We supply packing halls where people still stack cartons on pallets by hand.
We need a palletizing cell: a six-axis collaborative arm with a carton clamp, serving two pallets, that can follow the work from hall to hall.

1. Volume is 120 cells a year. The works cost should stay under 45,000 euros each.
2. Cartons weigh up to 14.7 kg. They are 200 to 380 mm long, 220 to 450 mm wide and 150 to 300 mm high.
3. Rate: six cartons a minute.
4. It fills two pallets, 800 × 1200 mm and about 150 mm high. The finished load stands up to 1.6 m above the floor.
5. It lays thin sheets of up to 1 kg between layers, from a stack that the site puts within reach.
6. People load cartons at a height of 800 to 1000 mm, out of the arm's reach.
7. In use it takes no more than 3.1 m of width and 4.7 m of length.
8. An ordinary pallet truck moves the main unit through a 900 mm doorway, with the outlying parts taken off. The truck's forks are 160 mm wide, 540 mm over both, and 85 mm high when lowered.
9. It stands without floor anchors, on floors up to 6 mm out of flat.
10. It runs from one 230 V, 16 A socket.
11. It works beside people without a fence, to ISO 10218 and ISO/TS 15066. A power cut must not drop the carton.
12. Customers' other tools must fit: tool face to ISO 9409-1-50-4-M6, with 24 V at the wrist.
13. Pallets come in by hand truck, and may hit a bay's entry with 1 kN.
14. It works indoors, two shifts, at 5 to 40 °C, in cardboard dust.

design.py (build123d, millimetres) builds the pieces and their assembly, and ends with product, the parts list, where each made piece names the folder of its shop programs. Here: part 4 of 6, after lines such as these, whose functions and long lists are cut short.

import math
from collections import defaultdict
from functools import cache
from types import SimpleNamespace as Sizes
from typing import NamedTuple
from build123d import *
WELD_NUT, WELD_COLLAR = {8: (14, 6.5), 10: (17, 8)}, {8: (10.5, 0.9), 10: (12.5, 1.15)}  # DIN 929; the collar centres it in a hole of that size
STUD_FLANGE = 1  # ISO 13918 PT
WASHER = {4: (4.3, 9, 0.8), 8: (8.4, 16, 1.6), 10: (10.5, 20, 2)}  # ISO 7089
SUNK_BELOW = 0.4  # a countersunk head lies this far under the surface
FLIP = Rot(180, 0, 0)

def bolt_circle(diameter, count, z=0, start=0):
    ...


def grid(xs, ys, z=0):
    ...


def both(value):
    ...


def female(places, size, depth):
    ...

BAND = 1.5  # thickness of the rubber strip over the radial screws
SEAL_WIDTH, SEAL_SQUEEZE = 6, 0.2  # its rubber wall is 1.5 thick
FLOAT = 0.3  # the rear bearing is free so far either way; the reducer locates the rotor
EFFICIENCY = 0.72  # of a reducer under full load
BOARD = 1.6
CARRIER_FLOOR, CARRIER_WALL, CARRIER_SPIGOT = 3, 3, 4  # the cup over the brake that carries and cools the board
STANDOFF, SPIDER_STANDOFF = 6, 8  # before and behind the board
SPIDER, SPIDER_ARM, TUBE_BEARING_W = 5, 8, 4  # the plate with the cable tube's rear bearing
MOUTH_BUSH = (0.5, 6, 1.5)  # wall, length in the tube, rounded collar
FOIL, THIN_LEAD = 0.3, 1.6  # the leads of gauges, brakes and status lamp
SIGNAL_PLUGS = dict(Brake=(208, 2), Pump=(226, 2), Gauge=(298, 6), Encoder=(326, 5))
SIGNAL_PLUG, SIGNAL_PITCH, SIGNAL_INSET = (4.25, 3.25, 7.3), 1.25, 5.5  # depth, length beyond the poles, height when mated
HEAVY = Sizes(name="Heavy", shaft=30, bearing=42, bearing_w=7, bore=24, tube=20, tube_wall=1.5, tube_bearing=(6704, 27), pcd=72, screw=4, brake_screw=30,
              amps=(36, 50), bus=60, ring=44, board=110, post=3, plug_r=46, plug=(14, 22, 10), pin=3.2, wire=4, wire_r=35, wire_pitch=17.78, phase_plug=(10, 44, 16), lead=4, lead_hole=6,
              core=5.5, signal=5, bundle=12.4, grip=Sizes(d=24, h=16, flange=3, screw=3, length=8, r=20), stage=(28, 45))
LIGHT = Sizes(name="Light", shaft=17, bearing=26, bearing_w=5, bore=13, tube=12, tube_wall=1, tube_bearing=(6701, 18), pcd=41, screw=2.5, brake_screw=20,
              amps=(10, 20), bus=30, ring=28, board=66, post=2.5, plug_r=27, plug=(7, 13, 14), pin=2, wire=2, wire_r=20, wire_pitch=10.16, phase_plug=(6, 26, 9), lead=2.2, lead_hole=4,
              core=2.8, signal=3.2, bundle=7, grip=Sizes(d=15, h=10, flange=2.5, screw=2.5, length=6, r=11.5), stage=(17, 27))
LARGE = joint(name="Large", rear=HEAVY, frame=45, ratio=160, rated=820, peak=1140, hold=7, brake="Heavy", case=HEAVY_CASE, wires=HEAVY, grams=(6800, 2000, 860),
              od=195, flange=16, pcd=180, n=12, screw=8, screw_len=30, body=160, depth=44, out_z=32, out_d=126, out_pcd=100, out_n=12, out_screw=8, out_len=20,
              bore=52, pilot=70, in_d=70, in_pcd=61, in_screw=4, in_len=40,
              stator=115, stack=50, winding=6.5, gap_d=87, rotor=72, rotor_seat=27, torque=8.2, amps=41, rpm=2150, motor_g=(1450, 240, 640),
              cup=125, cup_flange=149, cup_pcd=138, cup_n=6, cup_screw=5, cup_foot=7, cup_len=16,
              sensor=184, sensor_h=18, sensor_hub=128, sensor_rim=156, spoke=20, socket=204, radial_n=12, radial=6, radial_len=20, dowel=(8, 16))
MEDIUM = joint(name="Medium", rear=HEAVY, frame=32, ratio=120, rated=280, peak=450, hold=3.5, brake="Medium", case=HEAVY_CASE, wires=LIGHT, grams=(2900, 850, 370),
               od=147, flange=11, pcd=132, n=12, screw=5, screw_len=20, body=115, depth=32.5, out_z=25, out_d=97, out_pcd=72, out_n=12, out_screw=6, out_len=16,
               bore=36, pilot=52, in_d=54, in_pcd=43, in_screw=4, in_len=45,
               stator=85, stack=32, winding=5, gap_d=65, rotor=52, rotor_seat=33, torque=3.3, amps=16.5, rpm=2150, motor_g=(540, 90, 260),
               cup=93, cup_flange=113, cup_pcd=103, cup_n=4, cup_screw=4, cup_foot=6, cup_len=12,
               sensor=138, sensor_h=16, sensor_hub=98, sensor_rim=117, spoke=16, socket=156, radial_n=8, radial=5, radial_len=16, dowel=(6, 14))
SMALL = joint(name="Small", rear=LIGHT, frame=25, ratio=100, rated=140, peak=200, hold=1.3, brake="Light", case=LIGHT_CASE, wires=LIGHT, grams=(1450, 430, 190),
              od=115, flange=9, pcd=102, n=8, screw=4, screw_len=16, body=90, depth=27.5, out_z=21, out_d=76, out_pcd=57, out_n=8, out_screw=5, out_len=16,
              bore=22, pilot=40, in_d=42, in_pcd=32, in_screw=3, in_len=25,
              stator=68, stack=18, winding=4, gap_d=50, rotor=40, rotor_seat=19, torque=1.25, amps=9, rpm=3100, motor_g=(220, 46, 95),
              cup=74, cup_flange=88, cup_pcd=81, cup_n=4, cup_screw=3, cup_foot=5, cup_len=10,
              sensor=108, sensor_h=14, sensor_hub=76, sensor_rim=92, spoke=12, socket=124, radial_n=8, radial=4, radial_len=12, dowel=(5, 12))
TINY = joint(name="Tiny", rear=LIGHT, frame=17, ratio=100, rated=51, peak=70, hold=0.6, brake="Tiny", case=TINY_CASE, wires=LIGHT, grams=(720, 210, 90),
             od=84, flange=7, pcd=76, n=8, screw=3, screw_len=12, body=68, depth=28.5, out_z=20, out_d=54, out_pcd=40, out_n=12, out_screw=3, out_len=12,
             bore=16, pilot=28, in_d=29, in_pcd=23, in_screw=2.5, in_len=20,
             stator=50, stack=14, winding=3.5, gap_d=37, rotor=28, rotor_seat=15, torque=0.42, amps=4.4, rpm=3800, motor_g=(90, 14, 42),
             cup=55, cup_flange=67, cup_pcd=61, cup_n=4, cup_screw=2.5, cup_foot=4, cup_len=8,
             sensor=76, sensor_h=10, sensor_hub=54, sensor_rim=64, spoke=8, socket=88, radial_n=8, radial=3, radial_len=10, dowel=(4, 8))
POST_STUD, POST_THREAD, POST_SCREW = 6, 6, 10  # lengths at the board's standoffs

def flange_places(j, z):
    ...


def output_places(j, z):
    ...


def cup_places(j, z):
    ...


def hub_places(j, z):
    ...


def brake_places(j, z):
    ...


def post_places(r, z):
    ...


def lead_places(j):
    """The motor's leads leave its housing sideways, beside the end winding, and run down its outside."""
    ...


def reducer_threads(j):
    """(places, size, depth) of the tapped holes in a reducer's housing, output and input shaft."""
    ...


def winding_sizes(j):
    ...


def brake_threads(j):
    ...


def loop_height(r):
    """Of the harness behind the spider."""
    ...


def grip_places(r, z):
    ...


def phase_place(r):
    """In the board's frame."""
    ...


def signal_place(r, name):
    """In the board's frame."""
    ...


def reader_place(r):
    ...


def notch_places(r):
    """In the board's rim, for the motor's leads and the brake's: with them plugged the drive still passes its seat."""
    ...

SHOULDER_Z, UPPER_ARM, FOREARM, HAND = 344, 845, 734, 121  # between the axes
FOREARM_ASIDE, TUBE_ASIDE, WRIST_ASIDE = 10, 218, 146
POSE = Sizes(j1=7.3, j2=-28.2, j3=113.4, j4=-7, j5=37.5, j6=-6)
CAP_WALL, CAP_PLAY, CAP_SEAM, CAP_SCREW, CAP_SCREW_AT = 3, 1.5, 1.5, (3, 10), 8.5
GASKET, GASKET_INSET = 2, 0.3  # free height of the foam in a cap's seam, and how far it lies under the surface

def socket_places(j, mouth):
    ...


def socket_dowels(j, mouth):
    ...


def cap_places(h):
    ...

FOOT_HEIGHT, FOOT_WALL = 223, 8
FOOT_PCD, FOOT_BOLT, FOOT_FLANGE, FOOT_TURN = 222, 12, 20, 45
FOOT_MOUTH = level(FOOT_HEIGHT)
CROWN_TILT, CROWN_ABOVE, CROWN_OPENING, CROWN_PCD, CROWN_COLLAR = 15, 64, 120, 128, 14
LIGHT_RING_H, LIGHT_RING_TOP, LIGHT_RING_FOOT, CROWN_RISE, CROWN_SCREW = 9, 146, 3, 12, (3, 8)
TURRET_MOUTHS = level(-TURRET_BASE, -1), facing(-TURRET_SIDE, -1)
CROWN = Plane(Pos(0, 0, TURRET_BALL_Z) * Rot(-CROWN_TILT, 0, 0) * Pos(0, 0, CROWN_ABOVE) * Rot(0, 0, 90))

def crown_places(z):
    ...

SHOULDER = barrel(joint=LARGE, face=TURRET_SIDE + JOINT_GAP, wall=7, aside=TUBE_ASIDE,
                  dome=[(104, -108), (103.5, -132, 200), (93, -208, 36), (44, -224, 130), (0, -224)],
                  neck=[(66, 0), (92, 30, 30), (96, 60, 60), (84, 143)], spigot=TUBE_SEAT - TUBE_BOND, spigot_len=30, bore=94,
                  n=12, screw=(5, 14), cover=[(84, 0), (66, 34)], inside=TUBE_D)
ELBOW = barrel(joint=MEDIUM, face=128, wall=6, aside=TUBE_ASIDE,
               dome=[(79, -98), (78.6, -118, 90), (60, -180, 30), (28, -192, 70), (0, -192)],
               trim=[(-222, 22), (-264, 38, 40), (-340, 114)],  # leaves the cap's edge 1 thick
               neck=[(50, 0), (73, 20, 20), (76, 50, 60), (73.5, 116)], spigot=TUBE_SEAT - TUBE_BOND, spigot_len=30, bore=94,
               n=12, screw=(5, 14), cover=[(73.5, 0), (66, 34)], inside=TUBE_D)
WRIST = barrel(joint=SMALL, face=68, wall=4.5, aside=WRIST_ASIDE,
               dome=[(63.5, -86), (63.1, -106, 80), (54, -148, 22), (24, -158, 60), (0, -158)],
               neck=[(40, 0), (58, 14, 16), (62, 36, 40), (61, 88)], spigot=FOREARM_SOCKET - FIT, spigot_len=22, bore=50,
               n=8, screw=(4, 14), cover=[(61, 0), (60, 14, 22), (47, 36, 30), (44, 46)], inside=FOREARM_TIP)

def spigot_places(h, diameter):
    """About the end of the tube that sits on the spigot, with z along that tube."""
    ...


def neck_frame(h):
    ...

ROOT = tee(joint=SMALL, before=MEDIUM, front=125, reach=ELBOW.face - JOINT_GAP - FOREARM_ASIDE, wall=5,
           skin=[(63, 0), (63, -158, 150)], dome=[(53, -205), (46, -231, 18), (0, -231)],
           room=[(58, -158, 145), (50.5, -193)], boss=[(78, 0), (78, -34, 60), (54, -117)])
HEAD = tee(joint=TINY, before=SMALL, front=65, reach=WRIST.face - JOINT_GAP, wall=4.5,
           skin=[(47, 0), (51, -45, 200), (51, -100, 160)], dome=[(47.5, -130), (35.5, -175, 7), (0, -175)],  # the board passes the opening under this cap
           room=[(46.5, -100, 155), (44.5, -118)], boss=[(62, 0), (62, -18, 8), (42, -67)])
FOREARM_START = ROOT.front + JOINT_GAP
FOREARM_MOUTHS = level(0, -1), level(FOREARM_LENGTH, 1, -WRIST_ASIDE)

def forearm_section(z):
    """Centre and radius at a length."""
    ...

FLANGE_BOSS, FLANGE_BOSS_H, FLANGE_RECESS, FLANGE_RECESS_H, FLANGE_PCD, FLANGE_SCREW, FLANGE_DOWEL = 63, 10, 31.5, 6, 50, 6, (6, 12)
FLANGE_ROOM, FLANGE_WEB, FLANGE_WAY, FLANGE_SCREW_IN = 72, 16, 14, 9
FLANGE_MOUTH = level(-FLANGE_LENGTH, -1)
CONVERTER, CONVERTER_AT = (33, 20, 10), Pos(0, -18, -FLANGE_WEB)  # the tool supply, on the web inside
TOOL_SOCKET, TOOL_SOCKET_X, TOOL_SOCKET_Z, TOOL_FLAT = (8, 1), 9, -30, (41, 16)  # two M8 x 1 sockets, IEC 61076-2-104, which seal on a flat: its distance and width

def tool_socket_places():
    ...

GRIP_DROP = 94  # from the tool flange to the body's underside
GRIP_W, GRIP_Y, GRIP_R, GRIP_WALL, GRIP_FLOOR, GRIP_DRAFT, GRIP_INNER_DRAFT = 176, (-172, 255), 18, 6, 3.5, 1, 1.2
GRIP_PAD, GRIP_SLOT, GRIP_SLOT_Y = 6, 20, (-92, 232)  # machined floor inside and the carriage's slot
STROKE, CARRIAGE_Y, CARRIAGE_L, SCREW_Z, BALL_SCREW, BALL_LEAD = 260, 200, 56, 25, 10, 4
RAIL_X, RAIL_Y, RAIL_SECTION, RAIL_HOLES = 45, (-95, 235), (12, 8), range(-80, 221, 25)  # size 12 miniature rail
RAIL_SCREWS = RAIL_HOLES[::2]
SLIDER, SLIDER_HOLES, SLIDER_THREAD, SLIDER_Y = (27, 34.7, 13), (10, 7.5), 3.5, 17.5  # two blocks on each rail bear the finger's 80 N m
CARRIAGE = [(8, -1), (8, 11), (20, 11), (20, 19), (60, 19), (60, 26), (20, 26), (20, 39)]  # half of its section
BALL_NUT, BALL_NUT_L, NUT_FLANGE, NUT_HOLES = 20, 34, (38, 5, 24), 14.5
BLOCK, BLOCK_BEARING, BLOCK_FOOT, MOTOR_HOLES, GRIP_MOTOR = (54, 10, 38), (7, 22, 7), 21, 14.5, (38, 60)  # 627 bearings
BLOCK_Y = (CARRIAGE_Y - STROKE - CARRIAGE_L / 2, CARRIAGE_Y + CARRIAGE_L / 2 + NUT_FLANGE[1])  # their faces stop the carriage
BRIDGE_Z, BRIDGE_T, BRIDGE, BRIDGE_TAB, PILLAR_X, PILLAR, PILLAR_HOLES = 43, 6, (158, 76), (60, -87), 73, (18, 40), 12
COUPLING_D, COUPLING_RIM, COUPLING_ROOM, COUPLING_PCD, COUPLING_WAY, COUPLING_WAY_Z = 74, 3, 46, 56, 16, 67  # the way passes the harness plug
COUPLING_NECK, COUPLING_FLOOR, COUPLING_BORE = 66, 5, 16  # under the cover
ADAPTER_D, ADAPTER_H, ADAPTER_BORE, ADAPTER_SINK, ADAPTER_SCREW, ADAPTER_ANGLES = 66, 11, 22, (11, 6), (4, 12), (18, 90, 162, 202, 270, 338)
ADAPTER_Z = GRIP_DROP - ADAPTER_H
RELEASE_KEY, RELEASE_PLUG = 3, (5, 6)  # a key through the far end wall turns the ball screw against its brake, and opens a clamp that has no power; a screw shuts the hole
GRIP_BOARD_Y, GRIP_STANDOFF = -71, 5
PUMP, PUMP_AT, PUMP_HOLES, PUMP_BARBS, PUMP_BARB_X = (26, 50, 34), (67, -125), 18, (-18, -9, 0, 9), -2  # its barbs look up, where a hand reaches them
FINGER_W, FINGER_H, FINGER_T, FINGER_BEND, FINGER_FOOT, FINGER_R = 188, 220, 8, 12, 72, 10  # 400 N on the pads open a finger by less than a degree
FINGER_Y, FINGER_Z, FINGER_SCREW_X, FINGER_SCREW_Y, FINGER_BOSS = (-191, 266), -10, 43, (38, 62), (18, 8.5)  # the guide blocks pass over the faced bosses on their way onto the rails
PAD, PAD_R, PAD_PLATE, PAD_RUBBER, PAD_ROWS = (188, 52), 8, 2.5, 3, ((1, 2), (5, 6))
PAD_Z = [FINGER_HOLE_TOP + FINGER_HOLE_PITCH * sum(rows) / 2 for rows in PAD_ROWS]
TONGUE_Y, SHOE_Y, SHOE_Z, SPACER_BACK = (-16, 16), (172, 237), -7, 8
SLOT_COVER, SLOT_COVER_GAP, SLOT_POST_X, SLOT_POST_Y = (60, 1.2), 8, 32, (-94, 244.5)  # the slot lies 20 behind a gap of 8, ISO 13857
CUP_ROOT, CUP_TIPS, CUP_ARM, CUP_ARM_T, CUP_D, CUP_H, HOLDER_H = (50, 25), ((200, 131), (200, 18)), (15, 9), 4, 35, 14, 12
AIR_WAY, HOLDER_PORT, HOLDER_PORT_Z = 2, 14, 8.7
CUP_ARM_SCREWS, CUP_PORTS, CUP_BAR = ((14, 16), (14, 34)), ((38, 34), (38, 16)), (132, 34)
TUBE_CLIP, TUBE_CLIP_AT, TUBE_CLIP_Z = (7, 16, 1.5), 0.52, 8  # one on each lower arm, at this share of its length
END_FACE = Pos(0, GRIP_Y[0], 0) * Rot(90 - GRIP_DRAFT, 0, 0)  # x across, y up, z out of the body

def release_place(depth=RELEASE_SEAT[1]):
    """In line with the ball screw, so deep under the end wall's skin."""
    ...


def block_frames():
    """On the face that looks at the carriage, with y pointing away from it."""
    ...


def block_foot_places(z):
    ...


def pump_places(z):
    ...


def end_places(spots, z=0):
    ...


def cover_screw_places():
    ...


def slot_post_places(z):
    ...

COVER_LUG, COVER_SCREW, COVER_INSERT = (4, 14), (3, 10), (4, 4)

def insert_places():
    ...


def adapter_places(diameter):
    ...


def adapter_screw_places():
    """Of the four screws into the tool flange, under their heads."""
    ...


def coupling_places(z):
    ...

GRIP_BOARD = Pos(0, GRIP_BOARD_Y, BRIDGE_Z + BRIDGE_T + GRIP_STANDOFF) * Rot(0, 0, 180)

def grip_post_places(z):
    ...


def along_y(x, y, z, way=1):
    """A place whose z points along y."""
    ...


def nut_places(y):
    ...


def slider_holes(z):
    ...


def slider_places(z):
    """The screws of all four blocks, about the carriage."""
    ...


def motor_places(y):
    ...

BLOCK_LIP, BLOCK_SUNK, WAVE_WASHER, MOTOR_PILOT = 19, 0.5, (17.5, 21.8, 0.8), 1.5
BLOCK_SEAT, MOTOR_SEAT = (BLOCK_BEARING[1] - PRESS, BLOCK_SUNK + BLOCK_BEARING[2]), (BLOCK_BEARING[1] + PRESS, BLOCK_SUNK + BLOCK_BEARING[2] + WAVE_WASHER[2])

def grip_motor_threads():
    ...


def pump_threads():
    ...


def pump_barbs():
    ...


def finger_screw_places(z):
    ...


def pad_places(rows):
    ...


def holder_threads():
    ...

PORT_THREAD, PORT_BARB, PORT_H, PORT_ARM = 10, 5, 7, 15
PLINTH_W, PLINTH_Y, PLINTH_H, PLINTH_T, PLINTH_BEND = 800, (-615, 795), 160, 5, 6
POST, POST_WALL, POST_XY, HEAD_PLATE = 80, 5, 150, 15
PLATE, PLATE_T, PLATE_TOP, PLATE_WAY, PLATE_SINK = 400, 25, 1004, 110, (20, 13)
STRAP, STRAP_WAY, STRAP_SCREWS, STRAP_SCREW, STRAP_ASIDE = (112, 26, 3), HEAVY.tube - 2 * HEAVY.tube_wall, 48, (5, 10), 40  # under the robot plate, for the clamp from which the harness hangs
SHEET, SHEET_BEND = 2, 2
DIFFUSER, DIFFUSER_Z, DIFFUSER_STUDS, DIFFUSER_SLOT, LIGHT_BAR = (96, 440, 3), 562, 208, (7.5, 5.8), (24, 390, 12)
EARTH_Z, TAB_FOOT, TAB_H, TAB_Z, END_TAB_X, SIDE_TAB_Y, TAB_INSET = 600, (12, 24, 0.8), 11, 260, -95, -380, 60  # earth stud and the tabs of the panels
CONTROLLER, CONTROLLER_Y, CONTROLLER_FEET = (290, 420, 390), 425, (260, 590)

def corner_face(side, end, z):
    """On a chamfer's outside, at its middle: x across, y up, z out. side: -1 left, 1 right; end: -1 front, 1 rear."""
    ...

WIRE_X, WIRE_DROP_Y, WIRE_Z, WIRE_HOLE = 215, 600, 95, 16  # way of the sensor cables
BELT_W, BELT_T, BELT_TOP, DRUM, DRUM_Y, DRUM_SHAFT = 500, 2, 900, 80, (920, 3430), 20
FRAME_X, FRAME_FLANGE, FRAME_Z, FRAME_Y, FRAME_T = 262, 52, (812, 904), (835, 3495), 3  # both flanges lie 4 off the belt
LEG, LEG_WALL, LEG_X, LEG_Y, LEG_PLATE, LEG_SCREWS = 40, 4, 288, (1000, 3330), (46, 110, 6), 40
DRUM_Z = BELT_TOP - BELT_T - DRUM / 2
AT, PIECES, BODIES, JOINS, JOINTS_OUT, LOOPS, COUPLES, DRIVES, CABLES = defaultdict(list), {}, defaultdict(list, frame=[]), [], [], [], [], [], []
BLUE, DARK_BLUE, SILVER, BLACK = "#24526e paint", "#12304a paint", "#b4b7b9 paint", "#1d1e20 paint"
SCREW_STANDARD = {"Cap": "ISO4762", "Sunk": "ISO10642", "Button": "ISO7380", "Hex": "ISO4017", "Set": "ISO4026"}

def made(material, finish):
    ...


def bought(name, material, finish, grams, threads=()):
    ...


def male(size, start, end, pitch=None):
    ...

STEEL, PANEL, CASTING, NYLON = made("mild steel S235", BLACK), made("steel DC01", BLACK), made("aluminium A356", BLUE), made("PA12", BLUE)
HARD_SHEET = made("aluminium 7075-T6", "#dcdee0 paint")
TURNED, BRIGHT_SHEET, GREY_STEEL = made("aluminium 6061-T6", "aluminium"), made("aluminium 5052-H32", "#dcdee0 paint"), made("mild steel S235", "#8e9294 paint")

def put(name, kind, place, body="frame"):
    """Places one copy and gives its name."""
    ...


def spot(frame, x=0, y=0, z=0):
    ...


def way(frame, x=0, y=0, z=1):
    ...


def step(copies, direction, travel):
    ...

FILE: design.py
def group(name, steps, direction, travel):
    return [{"group": name, "steps": steps}, step("@" + name, direction, travel)]


def join(how, first, *others):
    JOINS.extend([first, other, how] for other in others)


def fitted(name, kind, places, travel, body="frame", aside=None, joined=None):
    """The steps that bring these copies in along their own z, one for each direction; aside: the move before that; joined: how, and to what."""
    ways = defaultdict(list)
    for place in places:
        ways[tuple(way(place))].append(put(name, kind, place, body))
    if joined:
        join(*joined, *(copy for copies in ways.values() for copy in copies))
    if aside:
        return [{"put": copies, "path": [[travel * v for v in direction], list(aside)]} for direction, copies in ways.items()]
    return [step(copies, direction, travel) for direction, copies in ways.items()]


def screws(head, size, length, places, body="frame", travel=0, aside=None):
    kind = {"bought": f"{SCREW_STANDARD[head]} M{size}x{length}", **({"finish": "blackened steel"} if head == "Button" else {})}
    return fitted(f"{head} screw M{size}x{length}", kind, [p * Pos(0, 0, -SUNK_BELOW * (head == "Sunk")) for p in places], travel or length + 10, body, aside)


def behind(places, depth):
    """Where the nuts of these screws stand."""
    return [p * Pos(0, 0, -depth) * FLIP for p in places]


def washers(size, places, travel=15, aside=None):
    """Over a slot; gives their steps, and the places on top of them."""
    return fitted(f"Washer M{size}", {"bought": f"ISO7089 M{size}"}, places, travel, aside=aside), [p * Pos(0, 0, WASHER[size][2]) for p in places]


def slot_screws(size, length, places, travel=0, aside=None):
    steps, tops = washers(size, places, aside=aside)
    return steps + screws("Cap", size, length, tops, travel=travel, aside=aside)


def slot_nuts(size, places, travel=15, aside=None):
    steps, tops = washers(size, places, travel + WASHER[size][2], aside)
    return steps + nylon_nuts(size, tops, travel, aside)


def nuts(size, places, travel, body="frame"):
    return fitted(f"Nut M{size}", {"bought": f"ISO4032 M{size}"}, places, travel, body)


def nylon_nuts(size, places, travel=15, aside=None, body="frame"):
    return fitted(f"Nylon nut M{size}", {"bought": f"ISO10511 M{size}"}, places, travel, body, aside)


def clinch_nuts(sheet, size, places, body="frame"):
    return fitted(f"Clinch nut M{size}", {"bought": f"CLINCH M{size}"}, places, 10, body, joined=("press", sheet))


def weld_nuts(sheet, size, places):
    height = WELD_NUT[size][1]
    kind = bought(f"hexagon weld nut M{size}, DIN 929", "mild steel S235", "steel", size, female([Pos(0, 0, height)], size, height + WELD_COLLAR[size][1]))
    return fitted(f"Weld nut M{size}", kind, places, 10, joined=("weld", sheet))


def weld_studs(sheet, size, length, places):
    kind = bought(f"weld stud M{size} x {length}, ISO 13918 PT, steel 4.8, copper plated", "mild steel S235", "copper plated steel", size / 3, [male(size, STUD_FLANGE, length)])
    return fitted(f"Weld stud M{size}x{length}", kind, places, 15, joined=("weld", sheet))


def earth_tab(sheet, place):
    return fitted("Earth tab", bought("weld-on earthing tab 6.3 x 0.8, masked when coated", "mild steel S235", "copper plated steel", 2), [place], 15, joined=("weld", sheet))


def brought(copy, steps, direction, travel):
    """A piece gets its nuts, studs or tabs, and then goes in."""
    return group(f"{copy} set", [{"put": [copy]}, *steps], direction, travel)


def on(frame, places):
    return [frame * p for p in places]


def hinge(name, parent, child, frame, axis=(0, 0, 1), **more):
    JOINTS_OUT.append({"name": name, "type": "hinge", "on": parent, "moves": child, "at": spot(frame), "axis": way(frame, *axis), **more})


def point(body, frame, at, heading):
    return [body, spot(frame, *at), way(frame, *heading)]


def in_cell(at, heading):
    return point("frame", WORLD, at, heading)


def cable(d, points, finish="black rubber"):
    CABLES.append({"d": d, "finish": finish, "through": points})


LINK_1 = Pos(0, 0, PLATE_TOP + SHOULDER_Z) * Rot(0, 0, POSE.j1)
LINK_2 = LINK_1 * Rot(0, POSE.j2, 0)
LINK_3 = LINK_2 * Pos(0, -FOREARM_ASIDE, UPPER_ARM) * Rot(0, POSE.j3, 0)
LINK_4 = LINK_3 * Pos(0, 0, FOREARM) * Rot(0, 0, POSE.j4)
LINK_5 = LINK_4 * Rot(0, POSE.j5, 0)
LINK_6 = LINK_5 * Pos(0, 0, HAND) * Rot(0, 0, POSE.j6)
CLAMP = LINK_6 * Pos(0, 0, GRIP_DROP) * Rot(0, 180, 0)
FOOT_AT = Pos(0, 0, PLATE_TOP) * Rot(0, 0, FOOT_TURN)
ELBOW_AT, WRIST_AT, FOREARM_AT = LINK_2 * Pos(0, 0, UPPER_ARM) * Rot(0, 180, 0), LINK_4 * Rot(0, 180, 0), LINK_4 * Pos(0, 0, FOREARM_START - FOREARM)
WORLD, X, Y, Z = Pos(), (1, 0, 0), (0, 1, 0), (0, 0, 1)
LEFT, FORE, DOWNWARD = (-1, 0, 0), (0, -1, 0), (0, 0, -1)


def axis(name, j, mouth, body, socket, other, speed, ratio=None):
    """A joint: its drive sits behind the mouth on one body, its sensor in the socket of the other. Its ratings are the least of motor, board and reducer."""
    seat, out, ratio = mouth * Pos(0, 0, -j.mouth), socket * FLIP * Pos(0, 0, -j.out_z), ratio or j.ratio
    per_amp = j.torque / j.amps * ratio * EFFICIENCY
    rated, peak = min(j.rated, per_amp * min(j.amps, j.rear.amps[0])), min(j.peak, per_amp * min(2.8 * j.amps, j.rear.amps[1]))
    DRIVES.append({"joint": name, "rated": int(rated + 0.01), "peak": int(peak + 0.01), "speed": speed, "brake": True})
    return Sizes(name=name, j=j, ratio=ratio, seat=seat, out=out, socket=socket, body=body, other=other, drive=DRIVES[-1], board=seat * Pos(0, 0, j.board_at) * FLIP)


def plugs(r, board, body, base, signals, fused=False):
    """A board's two harness plugs, the motor's, and those for its thin leads."""
    label, grams = f"keyed hybrid plug and board socket, two power and three signal contacts, {r.bus} A", 9 if r is HEAVY else 3
    kinds = [(f"{r.name} harness plug", label)] * 2
    if fused:
        kinds[0] = "Fused harness plug", f"{label}, with a blade fuse 58 V {LIGHT.bus} A"
    copies = [put(name, bought(kind, "PA6-GF30 with brass contacts", "yellow plastic", grams), board * p, body) for (name, kind), p in zip(kinds, bolt_circle(2 * r.plug_r, 2, BOARD))]
    label = f"keyed latching plug and board socket, three poles at {r.wire_pitch} mm, {r.amps[1]} A"
    copies.append(put(f"{r.name} phase socket", bought(label, "PA6-GF30 with brass contacts", "green plastic", 1.5 * grams), board * phase_place(r), body))
    for name in signals:
        label = f"latching plug and board socket JST GH, {SIGNAL_PLUGS[name][1]} poles, 50 V 1 A"
        copies.append(put(f"{name} plug", bought(label, "PA6 with brass contacts", "white plastic", 0.3), board * signal_place(r, name), body))
    join("solder", base, *copies)
    return copies


def to_plug(body, board, r, name):
    """A thin lead's end."""
    return point(body, board * signal_place(r, name), (0, 0, SIGNAL_PLUG[2]), DOWNWARD)


def to_phase(body, board, r, k):
    """A motor lead's end; k is -1, 0 or 1."""
    return point(body, board * phase_place(r), (r.phase_plug[0] / 2, k * r.wire_pitch, r.phase_plug[2] - r.lead), LEFT)


def harness_clamp(j, place, body):
    grip = j.rear.grip
    kind = bought(f"flanged cable clamp with a split rubber insert for a bundle of {j.wires.bundle} mm", "PA6 with a rubber insert", "black plastic", round(grip.d * grip.h / 50))
    return [step(put(f"{j.rear.name if j.wires is j.rear else j.name} harness clamp", kind, place, body), way(place), 15),
            *screws("Cap", grip.screw, grip.length, on(place, grip_places(j.rear, grip.flange)), body, 25)]


def standoffs(size, height, places, body):
    kind = bought(f"male-female hexagon standoff M{size} x {height} + {POST_STUD}, brass", "brass", "brass", round(size * height / 15, 1),
                  [male(size, 0, -POST_STUD), *female([Pos(0, 0, height)], size, min(POST_THREAD, height - 1))])
    return [put(f"Standoff M{size}x{height}", kind, p, body) for p in places]


THIN_BEARINGS, RING_SHARES = {6806: 26, 6704: 6, 6701: 3}, (0.7, 0.3)  # grams; of the outer ring with the balls, and of the inner


def bearing(label, bore, outside, width, place, fixed, turning):
    outer = inner = {"bought": f"BEARING {label}"}
    if label in THIN_BEARINGS:
        outer, inner = (bought(f"ball bearing {label}-2Z, {bore} x {outside} x {width}", "bearing steel", "bright steel", round(share * THIN_BEARINGS[label], 1)) for share in RING_SHARES)
    return put(f"Bearing {label} outer ring", outer, place, fixed), put(f"Bearing {label} inner ring", inner, place, turning)

def build_drive(a, casting):
    """The steps that build a joint's drive and fit it into its casting."""
    j, r, seat, out, body, other, n = a.j, a.j.rear, a.seat, a.out, a.body, a.other, a.j.name
    rotor_body, front, back = a.name + " rotor", way(seat), way(seat, 0, 0, -1)
    unit = f"strain wave reducer, high-torque hollow unit {j.frame} with crossed roller output bearing, {a.ratio} to 1, up to {j.rated} N m on average"
    parts = [put(f"{n if a.ratio == j.ratio else 'Base'} {name}", bought(unit, "alloy steel", finish, grams, female(*threads)), place, owner) for name, finish, grams, threads, place, owner
             in zip(("reducer housing", "reducer output", "wave generator"), ("grey steel", "bright steel", "bright steel"), j.grams, reducer_threads(j), (seat, out, seat), (body, other, rotor_body))]
    motor = f"frameless torque motor {j.stator} x {j.stack}, {j.torque} N m, wound for {j.rpm} rpm on 48 V, {j.amps} A"
    stator = put(f"{n} stator", bought(motor, "laminated silicon steel", "steel", j.motor_g[0]), seat, body)
    windings = [put(f"{n} winding", bought(motor, "copper, potted", "copper", j.motor_g[1] / 2), seat * p, body) for p in (Pos(0, 0, j.stack_top), Pos(0, 0, j.stack_end) * FLIP)]
    rotor = put(f"{n} rotor", bought(motor, "steel ring with neodymium magnets", "nickel", j.motor_g[2]), seat, rotor_body)
    hub, cup = put(f"{n} rotor hub", made("steel C45", "steel"), seat, rotor_body), put(f"{n} motor housing", TURNED, seat, body)
    outer, inner = bearing(6806 if r is HEAVY else 6803, r.shaft, r.bearing, r.bearing_w, seat * Pos(0, 0, j.wall_end + FLOAT), body, rotor_body)
    brake = f"spring-applied hollow shaft brake {j.hold} N m, 24 V, {j.case.d} x {j.case.h}"
    coil = put(f"{j.brake} brake body", bought(brake, "mild steel S235", "zinc steel", j.case.grams, female(*brake_threads(j))), seat * Pos(0, 0, j.wall_end), body)
    disc = put(f"{j.brake} brake disc", bought(brake, "steel hub with friction linings", "black linings", j.case.grams / 8), seat * Pos(0, 0, j.wall_end), rotor_body)
    sensing = f"press-fit magnetic encoder ring {r.ring} mm, two tracks"
    motor_ring = put(f"{r.name} motor encoder ring", bought(f"{sensing}, bore {r.shaft}", "steel with a magnetic face", "black steel", r.ring / 2.5), seat * Pos(0, 0, j.shaft_end), rotor_body)
    joint_ring = put(f"{r.name} joint encoder ring", bought(f"{sensing}, bore {r.tube}", "steel with a magnetic face", "black steel", r.ring / 2), seat * Pos(0, 0, j.ring_at), other)
    board = put(f"{r.name} drive board", made("FR4", "green"), a.board, body)
    reader = bought("magnetic encoder read head, absolute 20 bit, 3.3 V 0.03 A", "epoxy", "black plastic", 0.3)
    readers = [put("Encoder reader", reader, a.board * reader_place(r) * p, body) for p in (Pos(0, 0, BOARD), FLIP)]
    seal = put(f"{n} lip seal", bought(f"rotary shaft seal {j.sensor} x {j.seal_bore} x {SEAL_WIDTH}, low friction", "rubber NBR", "black rubber", j.sensor / 6), seat, body)
    sensor, tube = put(f"{n} torque sensor", made("alloy steel 42CrMo4", "steel") if r is HEAVY else made("aluminium 7075-T6", "aluminium"), out, other), put(f"{n} cable tube", made("mild steel S235", "steel"), out, other)
    foil = put(f"{n} gauge foil", bought(f"two full bridges of four shear strain gauges on one polyimide foil, 350 ohm, {j.sensor_rim} mm", "polyimide", "#c8862a plastic", 1), out, other)
    carrier = put(f"{j.case.name} board carrier", TURNED, seat * Pos(0, 0, j.wall_end), body)
    pad = put(f"{r.name} gap pad", made("silicone", "#8d97a8 rubber"), a.board * Pos(0, 0, -STANDOFF), body)
    spider_at = seat * Pos(0, 0, j.spider_at) * FLIP
    spider = put(f"{r.name} bearing spider", TURNED, spider_at, body)
    tube_rings = bearing(r.tube_bearing[0], r.tube, r.tube_bearing[1], TUBE_BEARING_W, spider_at, body, other)
    saddle = put(f"{j.wires.name} wire saddle", bought(f"snap-in wire saddle, {loop_height(j.wires):.0f} mm high", "PA6", "white plastic", 1), spider_at * Pos(r.plug_r / 2, 0, SPIDER), body)
    liner = bought(f"flanged edge bush for a {r.tube - 2 * r.tube_wall:g} mm bore", "acetal (POM)", "white plastic", 0.4)
    bush = put(f"{r.name} mouth bush", liner, out * Pos(0, 0, j.tube_end), other)
    join("glue", hub, rotor, disc)  # retaining compound, which heat lets go; of the brake it holds only the hub, on which the disc floats
    join("press", hub, inner, motor_ring)
    join("glue", carrier, pad)
    join("press", spider, tube_rings[0])
    join("snap", spider, saddle)
    join("glue", cup, stator)
    join("solder", board, *readers)
    join("press", casting, seal)
    join("glue", sensor, tube, foil)
    join("press", tube, joint_ring, bush)  # with spider and ring drawn off, the board comes away behind and the sensor in front
    a.drive["by"], a.sensor = [stator, rotor], sensor
    hinge(rotor_body, body, rotor_body, seat)
    COUPLES.append({"follows": rotor_body, "drive": a.name, "ratio": -a.ratio, "between": [parts[2], parts[1]], "unit": True})
    far, long = round(j.mouth - j.tube_end + 30), round(j.back - j.shaft_end + 20)
    drive = [{"put": parts},
             *group(f"{a.name} rotor set", [{"put": [hub]}, step(rotor, back, long)], back, 20),
             *screws("Cap", j.in_screw, j.in_len, on(seat, hub_places(j, j.hub_end)), rotor_body, long),
             *group(f"{a.name} stator set", [{"put": [cup]}, step([stator, *windings], front, long), step([outer, inner], back, 15)], back, long),
             *screws("Cap", j.cup_screw, j.cup_len, on(seat, cup_places(j, j.back - j.cup_foot)), body, long),
             step([coil, disc], back, 40), *screws("Cap", r.screw, r.brake_screw, on(seat, brake_places(j, j.brake_end)), body),
             step(carrier, back, 40), step(standoffs(r.post, STANDOFF, on(seat, post_places(r, j.carrier_end)), body), back, 15), step(motor_ring, back, 15), step(pad, back, 15),
             *group(f"{a.name} board set", [{"put": [board]}, step([readers[0], *plugs(r, a.board, body, board, ("Brake", "Gauge"), j is MEDIUM)], back, 10), step(readers[1], front, 10)], back, 15),
             step(standoffs(r.post, SPIDER_STANDOFF, on(seat, post_places(r, j.board_at - BOARD)), body), back, 20)]
    wire_drive(a)
    return [{"put": [casting]}, *group(f"{a.name} drive", drive, front, far), *screws("Cap", j.screw, j.screw_len, on(seat, flange_places(j, j.flange)), body, 60), step(seal, front, 15),
            *group(f"{a.name} sensor set", [{"put": [sensor]}, step(tube, back, 25), step(bush, back, 15), step(foil, front, 15)], front, far),
            *screws("Cap", j.out_screw, j.out_len, on(out, output_places(j, j.web)), other, 35), *harness_clamp(j, out * Pos(0, 0, j.web), other), step(joint_ring, back, 130),
            *brought(spider, [step(list(tube_rings), front, 10), step(saddle, back, 15)], back, 130), *screws("Cap", r.post, POST_SCREW, on(seat, post_places(r, j.tube_end)), body, 130)]


def wire_drive(a):
    """The leads of a joint's motor, brake and gauges."""
    j, r, body, other = a.j, a.j.rear, a.body, a.other
    *notches, brake_notch = on(a.board, notch_places(r))
    for k, hole, notch in zip((-1, 0, 1), on(a.seat, lead_places(j)), notches):
        cable(r.lead, [point(body, hole, (-0.3, 0, (winding_sizes(j)[1] - j.cup) / 2), Z), point(body, hole, (0.3, 0, 0), (0.5, 0, 1)), point(body, hole, (3 * r.lead, 0, 1.4 * r.lead), X),
                       point(body, notch, (0, 0, BOARD / 2), Z), to_phase(body, a.board, r, k)], "red rubber")
    inward, arch = (j.case.pcd - r.board + r.lead) / 2, BOARD + SIGNAL_PLUG[2] + 3 * THIN_LEAD
    cable(THIN_LEAD, [point(body, brake_notch, (inward, 0, -STANDOFF - CARRIER_FLOOR), Z), point(body, brake_notch, (inward + 3.5, 0, -STANDOFF / 2), (1, 0, 0.3)), point(body, brake_notch, (0, 0, BOARD / 2), Z),
                      point(body, brake_notch, (-1.5, 0.06 * r.board, arch), (-0.6, 1, 0)), to_plug(body, a.board, r, "Brake")], "red rubber")
    through = thin_to_output(a, 1)
    cable(THIN_LEAD, [point(other, a.out, (0, j.sensor_hub / 2 - 2, j.web + FOIL + THIN_LEAD / 2), FORE), point(other, a.out, (0, r.grip.d / 2 + 1, j.web + r.grip.h), (0, -0.4, 1)), *backward(through),
                      point(body, a.seat, (0.72 * r.plug_r, 0.26 * r.board, j.tube_end - loop_height(j.wires) + 2), (-0.2, 1, 0.2)), to_plug(body, a.board, r, "Gauge")], "white rubber")


def close_joint(a, link, finish=BLUE):
    """The radial screws and dowels that hold a link on its torque sensor, and the strip over them, which is peeled off and renewed when the joint is opened."""
    j = a.j
    name = f"{j.name} band"
    band = put(name, bought(f"self-adhesive rubber sealing strip {j.sensor_h} x {BAND}, cut to {round(math.pi * (j.socket - BAND))}", "rubber EPDM", finish.replace("paint", "rubber"), j.socket / 10), a.socket, a.other)
    join("glue", link, band)
    d, length = j.dowel
    dowel = bought(f"hardened pull dowel {d} m6 x {length}, DIN 7979 D", "hardened steel", "bright steel", round(d * d * length / 200, 1))
    dowels = fitted(f"Pull dowel {d}x{length}", dowel, on(a.socket, socket_dowels(j, Plane.XY)), length + 5, a.other, joined=("press", a.sensor))
    join("glue", link, *(copy for s in dowels for copy in s["put"]))  # gap-filling retaining compound, which heat lets go
    return [*screws("Sunk", j.radial, j.radial_len, on(a.socket, socket_places(j, Plane.XY)), a.other), *dowels, {"put": [band], "in_place": "wound"}]


def gasket(name, seat, place, body):
    copy = put(name, bought(f"self-adhesive closed-cell EPDM foam tape {CAP_WALL - 2 * GASKET_INSET:g} x {GASKET}, cut to length", "foam", "black rubber", 1), place, body)
    join("glue", seat, copy)
    return {"put": [copy], "in_place": "wound"}


def close_cap(name, h, place, body, housing):
    return [gasket(name.replace("cap", "gasket"), housing, place, body), step(put(name, made("PC-ABS", BLUE), place, body), way(place * h.mouth.location, 0, 0, -1), 130),
            *screws("Sunk", *CAP_SCREW, on(place, cap_places(h)), body)]


def close_neck(name, h, place, body, housing, tube, finish):
    """The screws round a spigot, and the two halves of the collar that hides them."""
    frame = place * neck_frame(h)
    halves = [(put(name, made("PA12", finish), frame * turn, body), way(frame * turn, *X)) for turn in bolt_circle(0, 2, 0, 90)]
    join("glue", housing, tube, *(half for half, _ in halves))  # this joint is never opened: the drives come out at their mouths
    return [*screws("Sunk", *h.screw, on(frame, spigot_places(h, h.inside)), body), *(step(half, direction, 100) for half, direction in halves)]


# The harness is three loose strands without a common jacket, which wind round each other as a joint turns: a whole turn takes up 2 mm of their slack at most.
# In each joint they are held at both ends of the twist: by the saddle behind the board, and by the clamp on the sensor.
# A strand is -1 for the motor rail, 0 for the signal lead and 1 for the return.
STRANDS = {-1: "red rubber", 0: "violet rubber", 1: "black rubber"}
SERVICE_LOOP = [(-48, 8, -132, (1, 0, -1.2)), (0, 8, -170, X), (36, 0, -152, Z), (5, -6, -132, LEFT), (-44, -6, -112, Z)]  # in the forearm root, from J4's seat


def harness(size, route):
    for k, finish in STRANDS.items():
        cable(size.core if k else size.signal, route(k), finish)


def abreast(r, k):
    return k * (r.core + r.signal + 0.4) / 2


def bundled(r, k):
    """A strand's place in the round bundle."""
    return r.core * (0.3 if k else -0.68), 0.53 * k * r.core


def saddle_to_output(a, lane, x, y, lift=0):
    """Through the saddle, round into the cable tube, and out through the sensor's clamp."""
    j = a.j
    return [point(a.body, a.seat, (j.rear.plug_r / 2, lane, j.tube_end - loop_height(j.wires) + lift), LEFT), point(a.body, a.seat, (x, y, j.tube_end - MOUTH_BUSH[2]), Z),
            point(a.other, a.seat, (x, y, j.web), Z), point(a.other, a.seat, (x, y, j.web + j.rear.grip.h), Z)]


def board_to_output(a, k):
    r, w = a.j.rear, a.j.wires
    return [point(a.body, a.seat, (r.plug_r, abreast(w, k), a.j.board_at - BOARD - r.plug[2]), DOWNWARD), *saddle_to_output(a, abreast(w, k), *bundled(w, k))]


def thin_to_output(a, side, shift=0, lift=0):
    """The gauges' lead (1) and the lamp's (-1) lie beside the strands in the saddle, and in the notches between them in the bundle."""
    w = a.j.wires
    x, y = (0.95, 0) if side > 0 else (-0.42, -0.82)
    return saddle_to_output(a, side * (w.core + (w.signal + THIN_LEAD) / 2 + 0.4) + shift, x * w.core + lift, y * w.core + shift, lift)


def board_to_side(a, k, heading=LEFT):
    r = a.j.rear
    return point(a.body, a.seat, (-r.plug_r - r.plug[0] / 2, abreast(r, k), a.j.board_at - BOARD - r.plug[2] / 2), heading)


def board_to_neck(a, k, h, place):
    frame, y = place * neck_frame(h), abreast(a.j.rear, k)
    start = [board_to_side(a, k, (-1, 0, 0.5)), point(a.body, a.seat, (-a.j.cup / 2 - 16, y, a.j.wall_end - 8), (-0.6, 0, 1))] if a.j is LARGE else [board_to_side(a, k)]
    return [*start, point(a.body, frame, (-h.bore / 5, y, 0), Z), point(a.body, frame, (-h.bore / 6, y, h.spigot_len + 10), Z)]


def backward(points):
    return [[body, at, [-v + 0 for v in heading]] for body, at, heading in points[::-1]]


def build_arm():
    turret_base, turret_side = (LINK_1 * m.location for m in TURRET_MOUTHS)
    j1 = axis("j1", LARGE, FOOT_AT * FOOT_MOUTH.location, "frame", turret_base, "turret", 100, ratio=120)
    j2 = axis("j2", LARGE, LINK_2 * SHOULDER.mouth.location, "upper arm", turret_side, "turret", 80)
    j3 = axis("j3", MEDIUM, ELBOW_AT * ELBOW.mouth.location, "upper arm", LINK_3 * ROOT.side.location, "forearm root", 100)
    j4 = axis("j4", SMALL, LINK_3 * ROOT.mouth.location, "forearm root", FOREARM_AT * FOREARM_MOUTHS[0].location, "forearm", 180)
    j5 = axis("j5", SMALL, WRIST_AT * WRIST.mouth.location, "forearm", LINK_5 * HEAD.side.location, "hand", 180)
    j6 = axis("j6", TINY, LINK_5 * HEAD.mouth.location, "hand", LINK_6 * FLANGE_MOUTH.location, "tool", 180)
    links = ("frame", "turret", "upper arm", "forearm root", "forearm", "hand", "tool")
    for k, (frame, about, limit) in enumerate(zip((LINK_1, LINK_2, LINK_3, LINK_4, LINK_5, LINK_6), (Z, Y, Y, Z, Y, Z), (360, 125, 160, 360, 360, 360))):
        angle = getattr(POSE, f"j{k + 1}")
        hinge(f"j{k + 1}", links[k], links[k + 1], frame, about, range=[round(-limit - angle, 1), round(limit - angle, 1)])
    foot, turret = put("Foot", made("aluminium A356", SILVER), FOOT_AT), put("Turret", CASTING, LINK_1, "turret")
    shoulder, elbow = put("Shoulder housing", CASTING, LINK_2, "upper arm"), put("Elbow housing", CASTING, ELBOW_AT, "upper arm")
    tube = put("Upper arm tube", made("aluminium 6061-T6", "#b9bcbe paint"), LINK_2 * neck_frame(SHOULDER), "upper arm")
    root, forearm = put("Forearm root", CASTING, LINK_3, "forearm root"), put("Forearm", CASTING, FOREARM_AT, "forearm")
    wrist, hand = put("Wrist housing", CASTING, WRIST_AT, "forearm"), put("Hand housing", CASTING, LINK_5, "hand")
    flange = put("Tool flange", TURNED, LINK_6, "tool")
    socket_kind = bought("M8 x 1 panel socket with an O-ring under its collar, eight poles, 24 V 3 A", "brass", "nickel", 5, [male(TOOL_SOCKET[0], 0, -11, TOOL_SOCKET[1])])
    tool_sockets = [step(put("Tool socket", socket_kind, p, "tool"), way(p), 20) for p in on(LINK_6, tool_socket_places())]
    supply = put("Tool supply", bought("potted tool interface: CAN node with six inputs, six outputs and a bus port, and DC-DC converter 48 V to 24 V 3 A, short-circuit proof", "epoxy", "black plastic", 22),
                 LINK_6 * CONVERTER_AT, "tool")
    contact = put("Flange socket", bought("blind-mate socket with four ring contacts, 24 V 3 A and fieldbus", "PBT-GF30 and brass", "black plastic", 5), LINK_6, "tool")
    join("glue", flange, supply, contact)  # the flange is the converter's heat sink
    crown = LINK_1 * CROWN.location
    light_ring, crown_cap = put("Light ring", made("resin", "#7fd8f5 plastic"), crown, "turret"), put("Crown cap", NYLON, crown, "turret")
    lamp = put("Status lamp", bought(f"RGB LED ring module {CROWN_OPENING} mm, colour set over CAN, 48 V 2 W", "FR4", "white plastic", 14), crown, "turret")
    join("glue", light_ring, lamp)
    join("snap", light_ring, crown_cap)
    steps = [*group("foot", build_drive(j1, foot), Z, 60), *(s for p in on(FOOT_AT, bolt_circle(FOOT_PCD, 4, FOOT_FLANGE)) for s in screws("Cap", FOOT_BOLT, 40, [p], travel=43, aside=[60 * v for v in way(p, *X)])),
             step(turret, Z, 40), *close_joint(j1, turret),
             *group("shoulder", build_drive(j2, shoulder), way(turret_side), 60), *close_joint(j2, turret),
             step(tube, way(LINK_2), 50), *close_neck("Shoulder collar", SHOULDER, LINK_2, "upper arm", shoulder, tube, DARK_BLUE),
             *group("elbow", build_drive(j3, elbow), way(LINK_2), 50), *close_neck("Elbow collar", ELBOW, ELBOW_AT, "upper arm", elbow, tube, DARK_BLUE),
             *group("root", build_drive(j4, root), way(j3.seat), 40), *close_joint(j3, root),
             step(forearm, way(j4.seat), 40), *close_joint(j4, forearm),
             *group("wrist", build_drive(j5, wrist), way(LINK_4), 50), *close_neck("Wrist collar", WRIST, WRIST_AT, "forearm", wrist, forearm, BLUE),
             *group("hand", build_drive(j6, hand), way(j5.seat), 40), *close_joint(j5, hand),
             *group("flange", [{"put": [flange]}, *tool_sockets, step(supply, way(LINK_6, *DOWNWARD), 45), step(contact, way(LINK_6), 25)], way(j6.seat), 30), *close_joint(j6, flange, SILVER),
             step(light_ring, way(crown), 20), *screws("Cap", *CROWN_SCREW, on(crown, crown_places(LIGHT_RING_FOOT)), "turret", 20), step(lamp, way(crown), 20), step(crown_cap, way(crown), 20),
             *close_cap("Shoulder cap", SHOULDER, LINK_2, "upper arm", shoulder), *close_cap("Elbow cap", ELBOW, ELBOW_AT, "upper arm", elbow),
             *close_cap("Root cap", ROOT, LINK_3, "forearm root", root), *close_cap("Wrist cap", WRIST, WRIST_AT, "forearm", wrist), *close_cap("Hand cap", HEAD, LINK_5, "hand", hand)]
    plug_top = LARGE.board_at - BOARD - HEAVY.plug[2]
    strap = LARGE.mouth - FOOT_HEIGHT - PLATE_T
    rise = lambda x, y, lane, aside=0: [point("frame", j1.seat, (x - STRAP_ASIDE, y, z), Z) for z in (strap - 110, strap - STRAP[2] - HEAVY.grip.h, strap)] + [
        point("frame", j1.seat, (aside - HEAVY.plug_r, lane, plug_top), Z)]
    switched = lambda shift, z: [terminal("Contactor-2", 1, shift), in_cell((WIRE_X, -190, z), Y), in_cell((POST_XY, -40, z + 20), LEFT)]
    harness(HEAVY, lambda k: (switched(8, 600) if k < 0 else [in_cell((12 * k, CONTROLLER_Y - CONTROLLER[1] / 2, 480), FORE)]) + rise(*bundled(HEAVY, k), abreast(HEAVY, k)))
    cable(CONTROL_CORE, switched(20, 590) + rise(0.8 * HEAVY.core, 0, 0, 4.5), "orange rubber")
    harness(HEAVY, lambda k: board_to_output(j1, k) + backward(board_to_output(j2, k)))
    harness(HEAVY, lambda k: board_to_neck(j2, k, SHOULDER, LINK_2) + backward(board_to_neck(j3, k, ELBOW, ELBOW_AT)))
    # J4's board lies too deep for a hand, so a service loop lets its drive come out at the mouth, still plugged
    loop = lambda k: [point("forearm root", j4.seat, (x, abreast(LIGHT, k) + y, z), heading) for x, y, z, heading in SERVICE_LOOP]
    harness(LIGHT, lambda k: board_to_output(j3, k) + loop(k) + backward([board_to_side(j4, k)]))
    swing = lambda k: [point("forearm", FOREARM_AT, (abreast(LIGHT, k), forearm_section(z)[0], z), (0, forearm_section(z + 1)[0] - forearm_section(z)[0], 1)) for z in (130, 250, 370)]
    harness(LIGHT, lambda k: board_to_output(j4, k) + swing(k) + backward(board_to_neck(j5, k, WRIST, WRIST_AT)))
    harness(LIGHT, lambda k: board_to_output(j5, k) + [point("hand", LINK_5, (-abreast(LIGHT, k), -39, -17), DOWNWARD)] + backward([board_to_side(j6, k, (-1, 0, 1.5))]))
    inside = LINK_6 * CONVERTER_AT
    harness(LIGHT, lambda k: board_to_output(j6, k) + [point("tool", inside, (-abreast(LIGHT, k), 8, -CONVERTER[2]), (0, -1, 1))])
    cable(2.5, [point("tool", inside, (0, CONVERTER[1] / 2, -CONVERTER[2] + 2), Y), point("tool", LINK_6, (0, 0, -FLANGE_WEB), Z)])
    cable(4, [point("tool", CLAMP, (0, 0, ADAPTER_Z - COUPLING_FLOOR), DOWNWARD), point("tool", CLAMP, (0, -15, COUPLING_WAY_Z), FORE), point("tool", CLAMP, (0, -52, COUPLING_WAY_Z), FORE),
              point("tool", CLAMP * GRIP_BOARD, (LIGHT.plug[0] / 2 - LIGHT.plug_r, 0, BOARD + LIGHT.plug[2] - 4), LEFT)])
    for lift, finish in zip(both(THIN_LEAD / 4), ("white rubber", STRANDS[0])):  # the lamp's two supply cores, and its fieldbus pair
        for shift in both(THIN_LEAD / 4):
            cable(THIN_LEAD / 2, [point("frame", j1.seat, (HEAVY.plug_r - 5 - lift, 1.5 - HEAVY.plug[1] / 2 + shift, plug_top), DOWNWARD), *thin_to_output(j1, -1, shift, lift),
                                  point("turret", crown, (lift - 25, shift, -25), Z), point("turret", crown, (-CROWN_OPENING / 2 + 7, 4 * shift, LIGHT_RING_FOOT + 1.3 + lift), LEFT)], finish)
    for x, place in zip((11, -11), on(LINK_6, tool_socket_places())):
        cable(2.5, [point("tool", inside, (x, CONVERTER[1] / 2, -CONVERTER[2] + 3), Y), point("tool", place, (0, 0, -11), Z)], "white rubber")
    return steps


def build_cups():
    """The cup arms go on while the body is open, so that the tubes from their elbows can be pushed on inside and led up to the pump."""
    g, t, steps, blue = CLAMP, "tool", [], "#2020d0 plastic"
    face, outward, barbs = g * END_FACE, way(g * END_FACE), iter(on(g * Pos(*PUMP_AT, GRIP_FLOOR), pump_barbs())[::-1])
    holder_kind = bought("suction cup holder M5 with side port for 4 mm tube", "aluminium", "aluminium", 6, female(*holder_threads()))
    elbow_kind = bought("swivel push-in elbow M5 for 4 mm tube, long thread with a barb", "PBT-GF30 and brass", "black plastic", 4, [male(5, 0, -PORT_THREAD)])
    clip_kind, arms = bought("self-adhesive clip for 4 mm tube", "PA6", "#eef0f2 plastic", 0.4), put("Cup arms", HARD_SHEET, face, t)
    steps += [step(arms, outward, 30), *screws("Sunk", 4, 10, on(g, end_places(CUP_ARM_SCREWS, CUP_ARM_T)), t)]
    for side in (-1, 1):
        for (x, y), (px, py) in zip(CUP_TIPS, CUP_PORTS):
            run = Rot(0, 0, math.degrees(math.atan2(y - py, side * (x - px))))
            tip, port = face * Pos(side * x, y, CUP_ARM_T) * run, face * Pos(side * px, py, CUP_ARM_T) * run
            holder, cup = put("Cup holder", holder_kind, tip, t), put("Suction cup", bought(f"bellows suction cup {CUP_D} mm", "silicone", "#eef0f2 rubber", 4), tip * Pos(0, 0, HOLDER_H), t)
            join("press", holder, cup)
            steps += [step(holder, outward, 20), *screws("Cap", 5, 10, [tip * Pos(0, 0, -CUP_ARM_T) * FLIP], t), step(cup, outward, 20), step(put("Push-in elbow", elbow_kind, port, t), outward, 30)]
            along = Vector(*CUP_ROOT) + (Vector(x, y) - Vector(*CUP_ROOT)) * TUBE_CLIP_AT
            clips = [face * Pos(side * along.X, along.Y, CUP_ARM_T) * run] if y < CUP_ROOT[1] else []
            steps += fitted("Tube clip", clip_kind, clips, 15, t, joined=("glue", arms))
            cable(4, [point(t, port, (PORT_ARM, 0, PORT_H), X), *(point(t, clip, (0, 0, TUBE_CLIP_Z), X) for clip in clips), point(t, tip, (-HOLDER_PORT, 0, HOLDER_PORT_Z), X)], blue)
            end, lane = next(barbs), -127 - py / 2
            over_motor = [point(t, g, (-34, lane, 36), (0.3, 0.2, 1)), point(t, g, (0, lane + 4, 53), X)] if side < 0 else [point(t, g, (py + 6, lane, 36), Z)]
            cable(4, [point(t, port, (0, 0, -PORT_THREAD - PORT_BARB), DOWNWARD), *over_motor, point(t, end, (-12, 0, PORT_BARB + 12), X), point(t, end, (0, 0, PORT_BARB), DOWNWARD)], blue)
    return steps

def build_clamp():
    g, t, c, up, down = CLAMP, "tool", "carriage", way(CLAMP), way(CLAMP, 0, 0, -1)
    body = put("Gripper body", made("aluminium A356", "#d4d6d8 paint"), g, t)
    guide = f"miniature profile rail guide, size 12, {RAIL_Y[1] - RAIL_Y[0]} long, two standard blocks"
    rails = [put("Guide rail", bought(guide, "bearing steel", "bright steel", 215), g * Pos(x, 0, GRIP_PAD), t) for x in both(RAIL_X)]
    blocks = [put("Guide block", bought(guide, "bearing steel", "bright steel", 34, female(slider_holes(SLIDER[2]), 3, SLIDER_THREAD)), g * Pos(0, CARRIAGE_Y, 0) * p, c)
              for p in grid(both(RAIL_X), both(SLIDER_Y), GRIP_PAD)]
    spindle_kind = f"rolled ball screw {BALL_SCREW} x {BALL_LEAD} with a compact flange nut {BALL_NUT} x {BALL_NUT_L}, ends machined, one with a hexagon socket"
    spindle = put("Ball screw", bought(spindle_kind, "bearing steel", "bright steel", 205), g * along_y(0, 0, SCREW_Z), "spindle")
    nut = put("Ball nut", bought(spindle_kind, "bearing steel", "bright steel", 85), g * along_y(0, CARRIAGE_Y + CARRIAGE_L / 2, SCREW_Z), c)
    carriage = put("Carriage", TURNED, g * Pos(0, CARRIAGE_Y, 0), c)
    motor_kind, motor_at = "brushless servo motor 38 mm, hollow shaft without bearings of its own, serial encoder and spring brake, 24 V 0.32 N m 3000 rpm", g * along_y(0, BLOCK_Y[0] - BLOCK[1], SCREW_Z)
    motor = put("Clamp motor", bought(motor_kind, "steel", "black steel", 330, female(*grip_motor_threads())), motor_at, t)
    shaft = put("Clamp motor shaft", bought(motor_kind, "steel", "steel", 60), motor_at, "spindle")
    train = [{"put": [spindle, nut]}, step(carriage, way(g, *FORE), 400), *screws("Sunk", 3, 12, on(g, nut_places(CARRIAGE_Y + CARRIAGE_L / 2 + NUT_FLANGE[1])), c)]
    for name, frame in zip(("Motor block", "Bearing block"), on(g, block_frames())):
        block, parts = put(name, TURNED, frame, t), []
        outer, inner = bearing(627, *BLOCK_BEARING, frame * along_y(0, BLOCK_SUNK, SCREW_Z), t, "spindle")
        join("press", spindle, inner)
        if name == "Bearing block":
            join("press", block, outer)
        else:
            washer = bought(f"wave washer for a {BLOCK_BEARING[1]} mm bearing seat, free height 1.6, 60 N at {WAVE_WASHER[2]}", "spring steel", "blackened steel", 0.3)
            parts = [step(put("Wave washer", washer, frame * along_y(0, BLOCK_SEAT[1], SCREW_Z), t), way(frame, *FORE), 15)]
        train += brought(block, [*parts, step([outer, inner], way(frame, *FORE), 15)], way(frame, *Y), 50)
    train += [step([motor, shaft], way(g, *FORE), 40), *screws("Sunk", 3, 16, on(g * block_frames()[0], motor_places(0)), t)]
    join("glue", spindle, shaft)
    pump = put("Vacuum pump", bought("diaphragm vacuum pump with four barbs, filter and a valve that vents when it stops, 24 V 10 W, 12 L/min", "PPS-GF40", "black plastic", 120, female(*pump_threads())), g * Pos(*PUMP_AT, GRIP_FLOOR), t)
    bridge, coupling, board = put("Gripper bridge", made("aluminium 6061-T6", "aluminium"), g, t), put("Coupling", TURNED, g, t), put("Light drive board", made("FR4", "green"), g * GRIP_BOARD, t)
    dowel = put("Dowel 6x12", {"bought": "ISO2338 6x12"}, LINK_6 * Pos(FLANGE_PCD / 2, 0, -FLANGE_DOWEL[1] / 2), t)
    cover = put("Gripper cover", made("PC-ABS", "#3a3b3d paint"), g, t)
    plug = put("Clamp plug", bought("blind-mate plug with four spring contacts, 24 V 3 A and fieldbus", "PBT-GF30 and brass", "black plastic", 8), g * Pos(0, 0, ADAPTER_Z), t)
    slot_cover = put("Slot cover", BRIGHT_SHEET, g, t)
    post_kind = bought(f"self-clinching standoff M3 x {SLOT_COVER_GAP}, flush head", "steel", "zinc steel", 1, female([Pos(0, 0, SLOT_COVER_GAP)], 3, SLOT_COVER_GAP + SLOT_COVER[1]))
    posts = [put("Cover post", post_kind, p, t) for p in on(g, slot_post_places(-SLOT_COVER_GAP))]
    join("press", "Tool flange-1", dowel)
    join("glue", coupling, plug)
    join("press", slot_cover, *posts)
    past_rails = CARRIAGE_Y - RAIL_Y[0] + SLIDER[1] / 2 + 3
    steps = [{"put": [body]}, step(rails, up, 90), *screws("Cap", 3, 8, on(g, grid(both(RAIL_X), RAIL_SCREWS, GRIP_PAD + RAIL_SECTION[1] - 4.5)), t, 80),
             *({"put": pair, "path": [[(past_rails + y) * v for v in way(g, *FORE)], [90 * v for v in up]]} for pair, y in ((blocks[1::2], SLIDER_Y), (blocks[::2], -SLIDER_Y))),
             *group("spindle set", train, up, 90), *screws("Sunk", 4, 14, [g * f * p for f in block_frames() for p in block_foot_places(0)], t),
             *screws("Cap", 3, 10, on(g * Pos(0, CARRIAGE_Y, 0), slider_places(CARRIAGE[5][1])), c, 60),
             step(put("Finger shoe", HARD_SHEET, g, c), down, 20), *screws("Sunk", 6, 16, [g * p * FLIP for p in grid([0], [CARRIAGE_Y + y for y in TONGUE_Y], SHOE_Z)], c),
             *brought(slot_cover, [step(posts, down, 15)], down, 20), *screws("Cap", 3, 10, on(g, slot_post_places(GRIP_FLOOR)), t, 80),
             *screws("Button", *RELEASE_PLUG, [g * release_place()], t), *build_cups(), step(pump, up, 80), *screws("Sunk", 3, 8, on(g, pump_places(0)), t),
             *group("bridge set", [{"put": [bridge]}, step(coupling, up, 20), step(plug, up, 20), *screws("Sunk", 5, 14, on(g, coupling_places(BRIDGE_Z)), t),
                                   step(standoffs(LIGHT.post, GRIP_STANDOFF, on(g, grip_post_places(-GRIP_STANDOFF)), t), up, 60),
                                   *group("clamp board set", [{"put": [board]}, step(plugs(LIGHT, g * GRIP_BOARD, t, board, ("Brake", "Pump", "Encoder")), up, 10)], up, 60),
                                   *screws("Cap", LIGHT.post, 5, on(g, grip_post_places(BOARD)), t, 60)], up, 50),
             *screws("Cap", 6, 16, on(g, grid(both(PILLAR_X), both(PILLAR_HOLES), BRIDGE_Z + BRIDGE_T)), t, 80),
             gasket("Cover gasket", body, g, t),
             *brought(cover, fitted("Insert", {"bought": "INSERT M3x4"}, on(g, insert_places()), 15, t, joined=("press", cover)), up, 80),  # they are set with heat, not pressed cold
             *screws("Sunk", *COVER_SCREW, on(g, cover_screw_places()), t),
             step(put("Finger spacer", BRIGHT_SHEET, g, t), down, 20),
             step([put("Finger packer", BRIGHT_SHEET, g * p, c) for p in grid(both(FINGER_SCREW_X), [FINGER_Y[1] - sum(FINGER_SCREW_Y) / 2], FINGER_Z)], down, 20)]
    for owner, frame, length in ((t, g * Pos(0, FINGER_Y[0], FINGER_Z), 30), (c, g * Pos(0, FINGER_Y[1], FINGER_Z) * Rot(0, 0, 180), 16)):
        finger = [{"put": [put("Finger", BRIGHT_SHEET, frame, owner)]}]
        for z in PAD_Z:
            place = frame * along_y(0, FINGER_T, -z)
            backing, rubber = put("Pad plate", made("aluminium 7075-T6", BLACK), place, owner), put("Grip pad", made("rubber NBR", "#2c2c2e rubber"), place * Pos(0, 0, PAD_PLATE), owner)
            join("glue", backing, rubber)
            finger += brought(backing, [step(rubber, way(place), 10)], way(place), 10)
        steps += [*group(f"{owner} finger", finger + screws("Sunk", 4, 10, on(frame, pad_places(sum(PAD_ROWS, ()))), owner), down, 20), *screws("Cap", 6, length, on(frame, finger_screw_places(-FINGER_T)), owner)]
    on_board, top, flank = g * GRIP_BOARD, GRIP_BOARD.position.Z + BOARD, SCREW_Z + GRIP_MOTOR[0] / 2
    for k in (-1, 0, 1):
        cable(THIN_LEAD, [point(t, g, (5 * k, -114, flank), Z), to_phase(t, on_board, LIGHT, k)], "red rubber")
    leads = [("Brake", 0, 1, THIN_LEAD, 37, point(t, g, (12, -114, flank), DOWNWARD), "red rubber"), ("Encoder", 0, -1, 2.5, 37, point(t, g, (-12, -114, flank), DOWNWARD), "white rubber"),
             *(("Pump", pole, 1, SIGNAL_PITCH, 46 + pole, point(t, g, (PUMP_AT[0] + 4 * pole, PUMP_AT[1] + PUMP[1] / 2, PUMP[2] - 8), FORE), finish)
               for pole, finish in zip(both(SIGNAL_PITCH / 2), ("red rubber", "black rubber")))]
    for name, pole, side, d, lane, end, finish in leads:
        plug_at = GRIP_BOARD * signal_place(LIGHT, name) * Pos(0, pole, SIGNAL_PLUG[2])
        x, y, z = plug_at.position
        cable(d, [point(t, g * plug_at, (0, 0, 0), Z), point(t, g, (x + side * 8, y, z + 7), (side, -0.2, 0)), point(t, g, (side * lane, -80, top + 2), (0, -1, -0.3)), end], finish)
    JOINTS_OUT.append({"name": "clamp", "type": "slide", "on": t, "moves": c, "at": spot(g, 0, CARRIAGE_Y, SCREW_Z), "axis": way(g, *FORE), "range": [0, STROKE]})
    hinge("spindle", t, "spindle", g * Pos(0, 0, SCREW_Z), Y)
    COUPLES.append({"follows": "spindle", "drive": "clamp", "ratio": 360 / BALL_LEAD, "between": [spindle, nut], "unit": True})
    DRIVES.append({"joint": "clamp", "by": [motor, shaft], "rated": 400, "peak": 450, "speed": 180, "brake": True})  # it travels unloaded and squeezes at a standstill, on 2 A either way
    return [step(dowel, down, 15), step(put("Tool adapter", TURNED, g, t), down, 20), *screws("Cap", FLANGE_SCREW, 14, on(g, adapter_screw_places()), t),
            *group("clamp", steps, down, 120), *screws("Sunk", *ADAPTER_SCREW, on(g, adapter_places(COUPLING_D)), t)]


def cable_bush(place, *moves):
    bush = put("Cable bush", bought(f"snap bushing for a {WIRE_HOLE} mm hole in {PLINTH_T} mm plate, slotted", "PA6", "black plastic", 1), place)
    join("snap", "Plinth saddle-1", bush)
    return {"put": [bush], "path": list(moves)}


def diffuser_studs(side):
    return behind([corner_face(side, -1, DIFFUSER_Z + z) for z in both(DIFFUSER_STUDS)], SHEET)


EARTH_STUD = Pos(-POST_XY - POST / 2, -POST_XY, EARTH_Z) * Rot(0, -90, 0)
CONVEYOR_TAB = Pos(-FRAME_X - FRAME_T, DRUM_Y[0] + 90, DRUM_Z) * Rot(0, -90, 0)
FRAME_TABS = [p * FLIP for p in grid(both(LEG_X), [LEG_Y[0] + 116], FRAME_Z[0])]  # for the wire from frame to frame
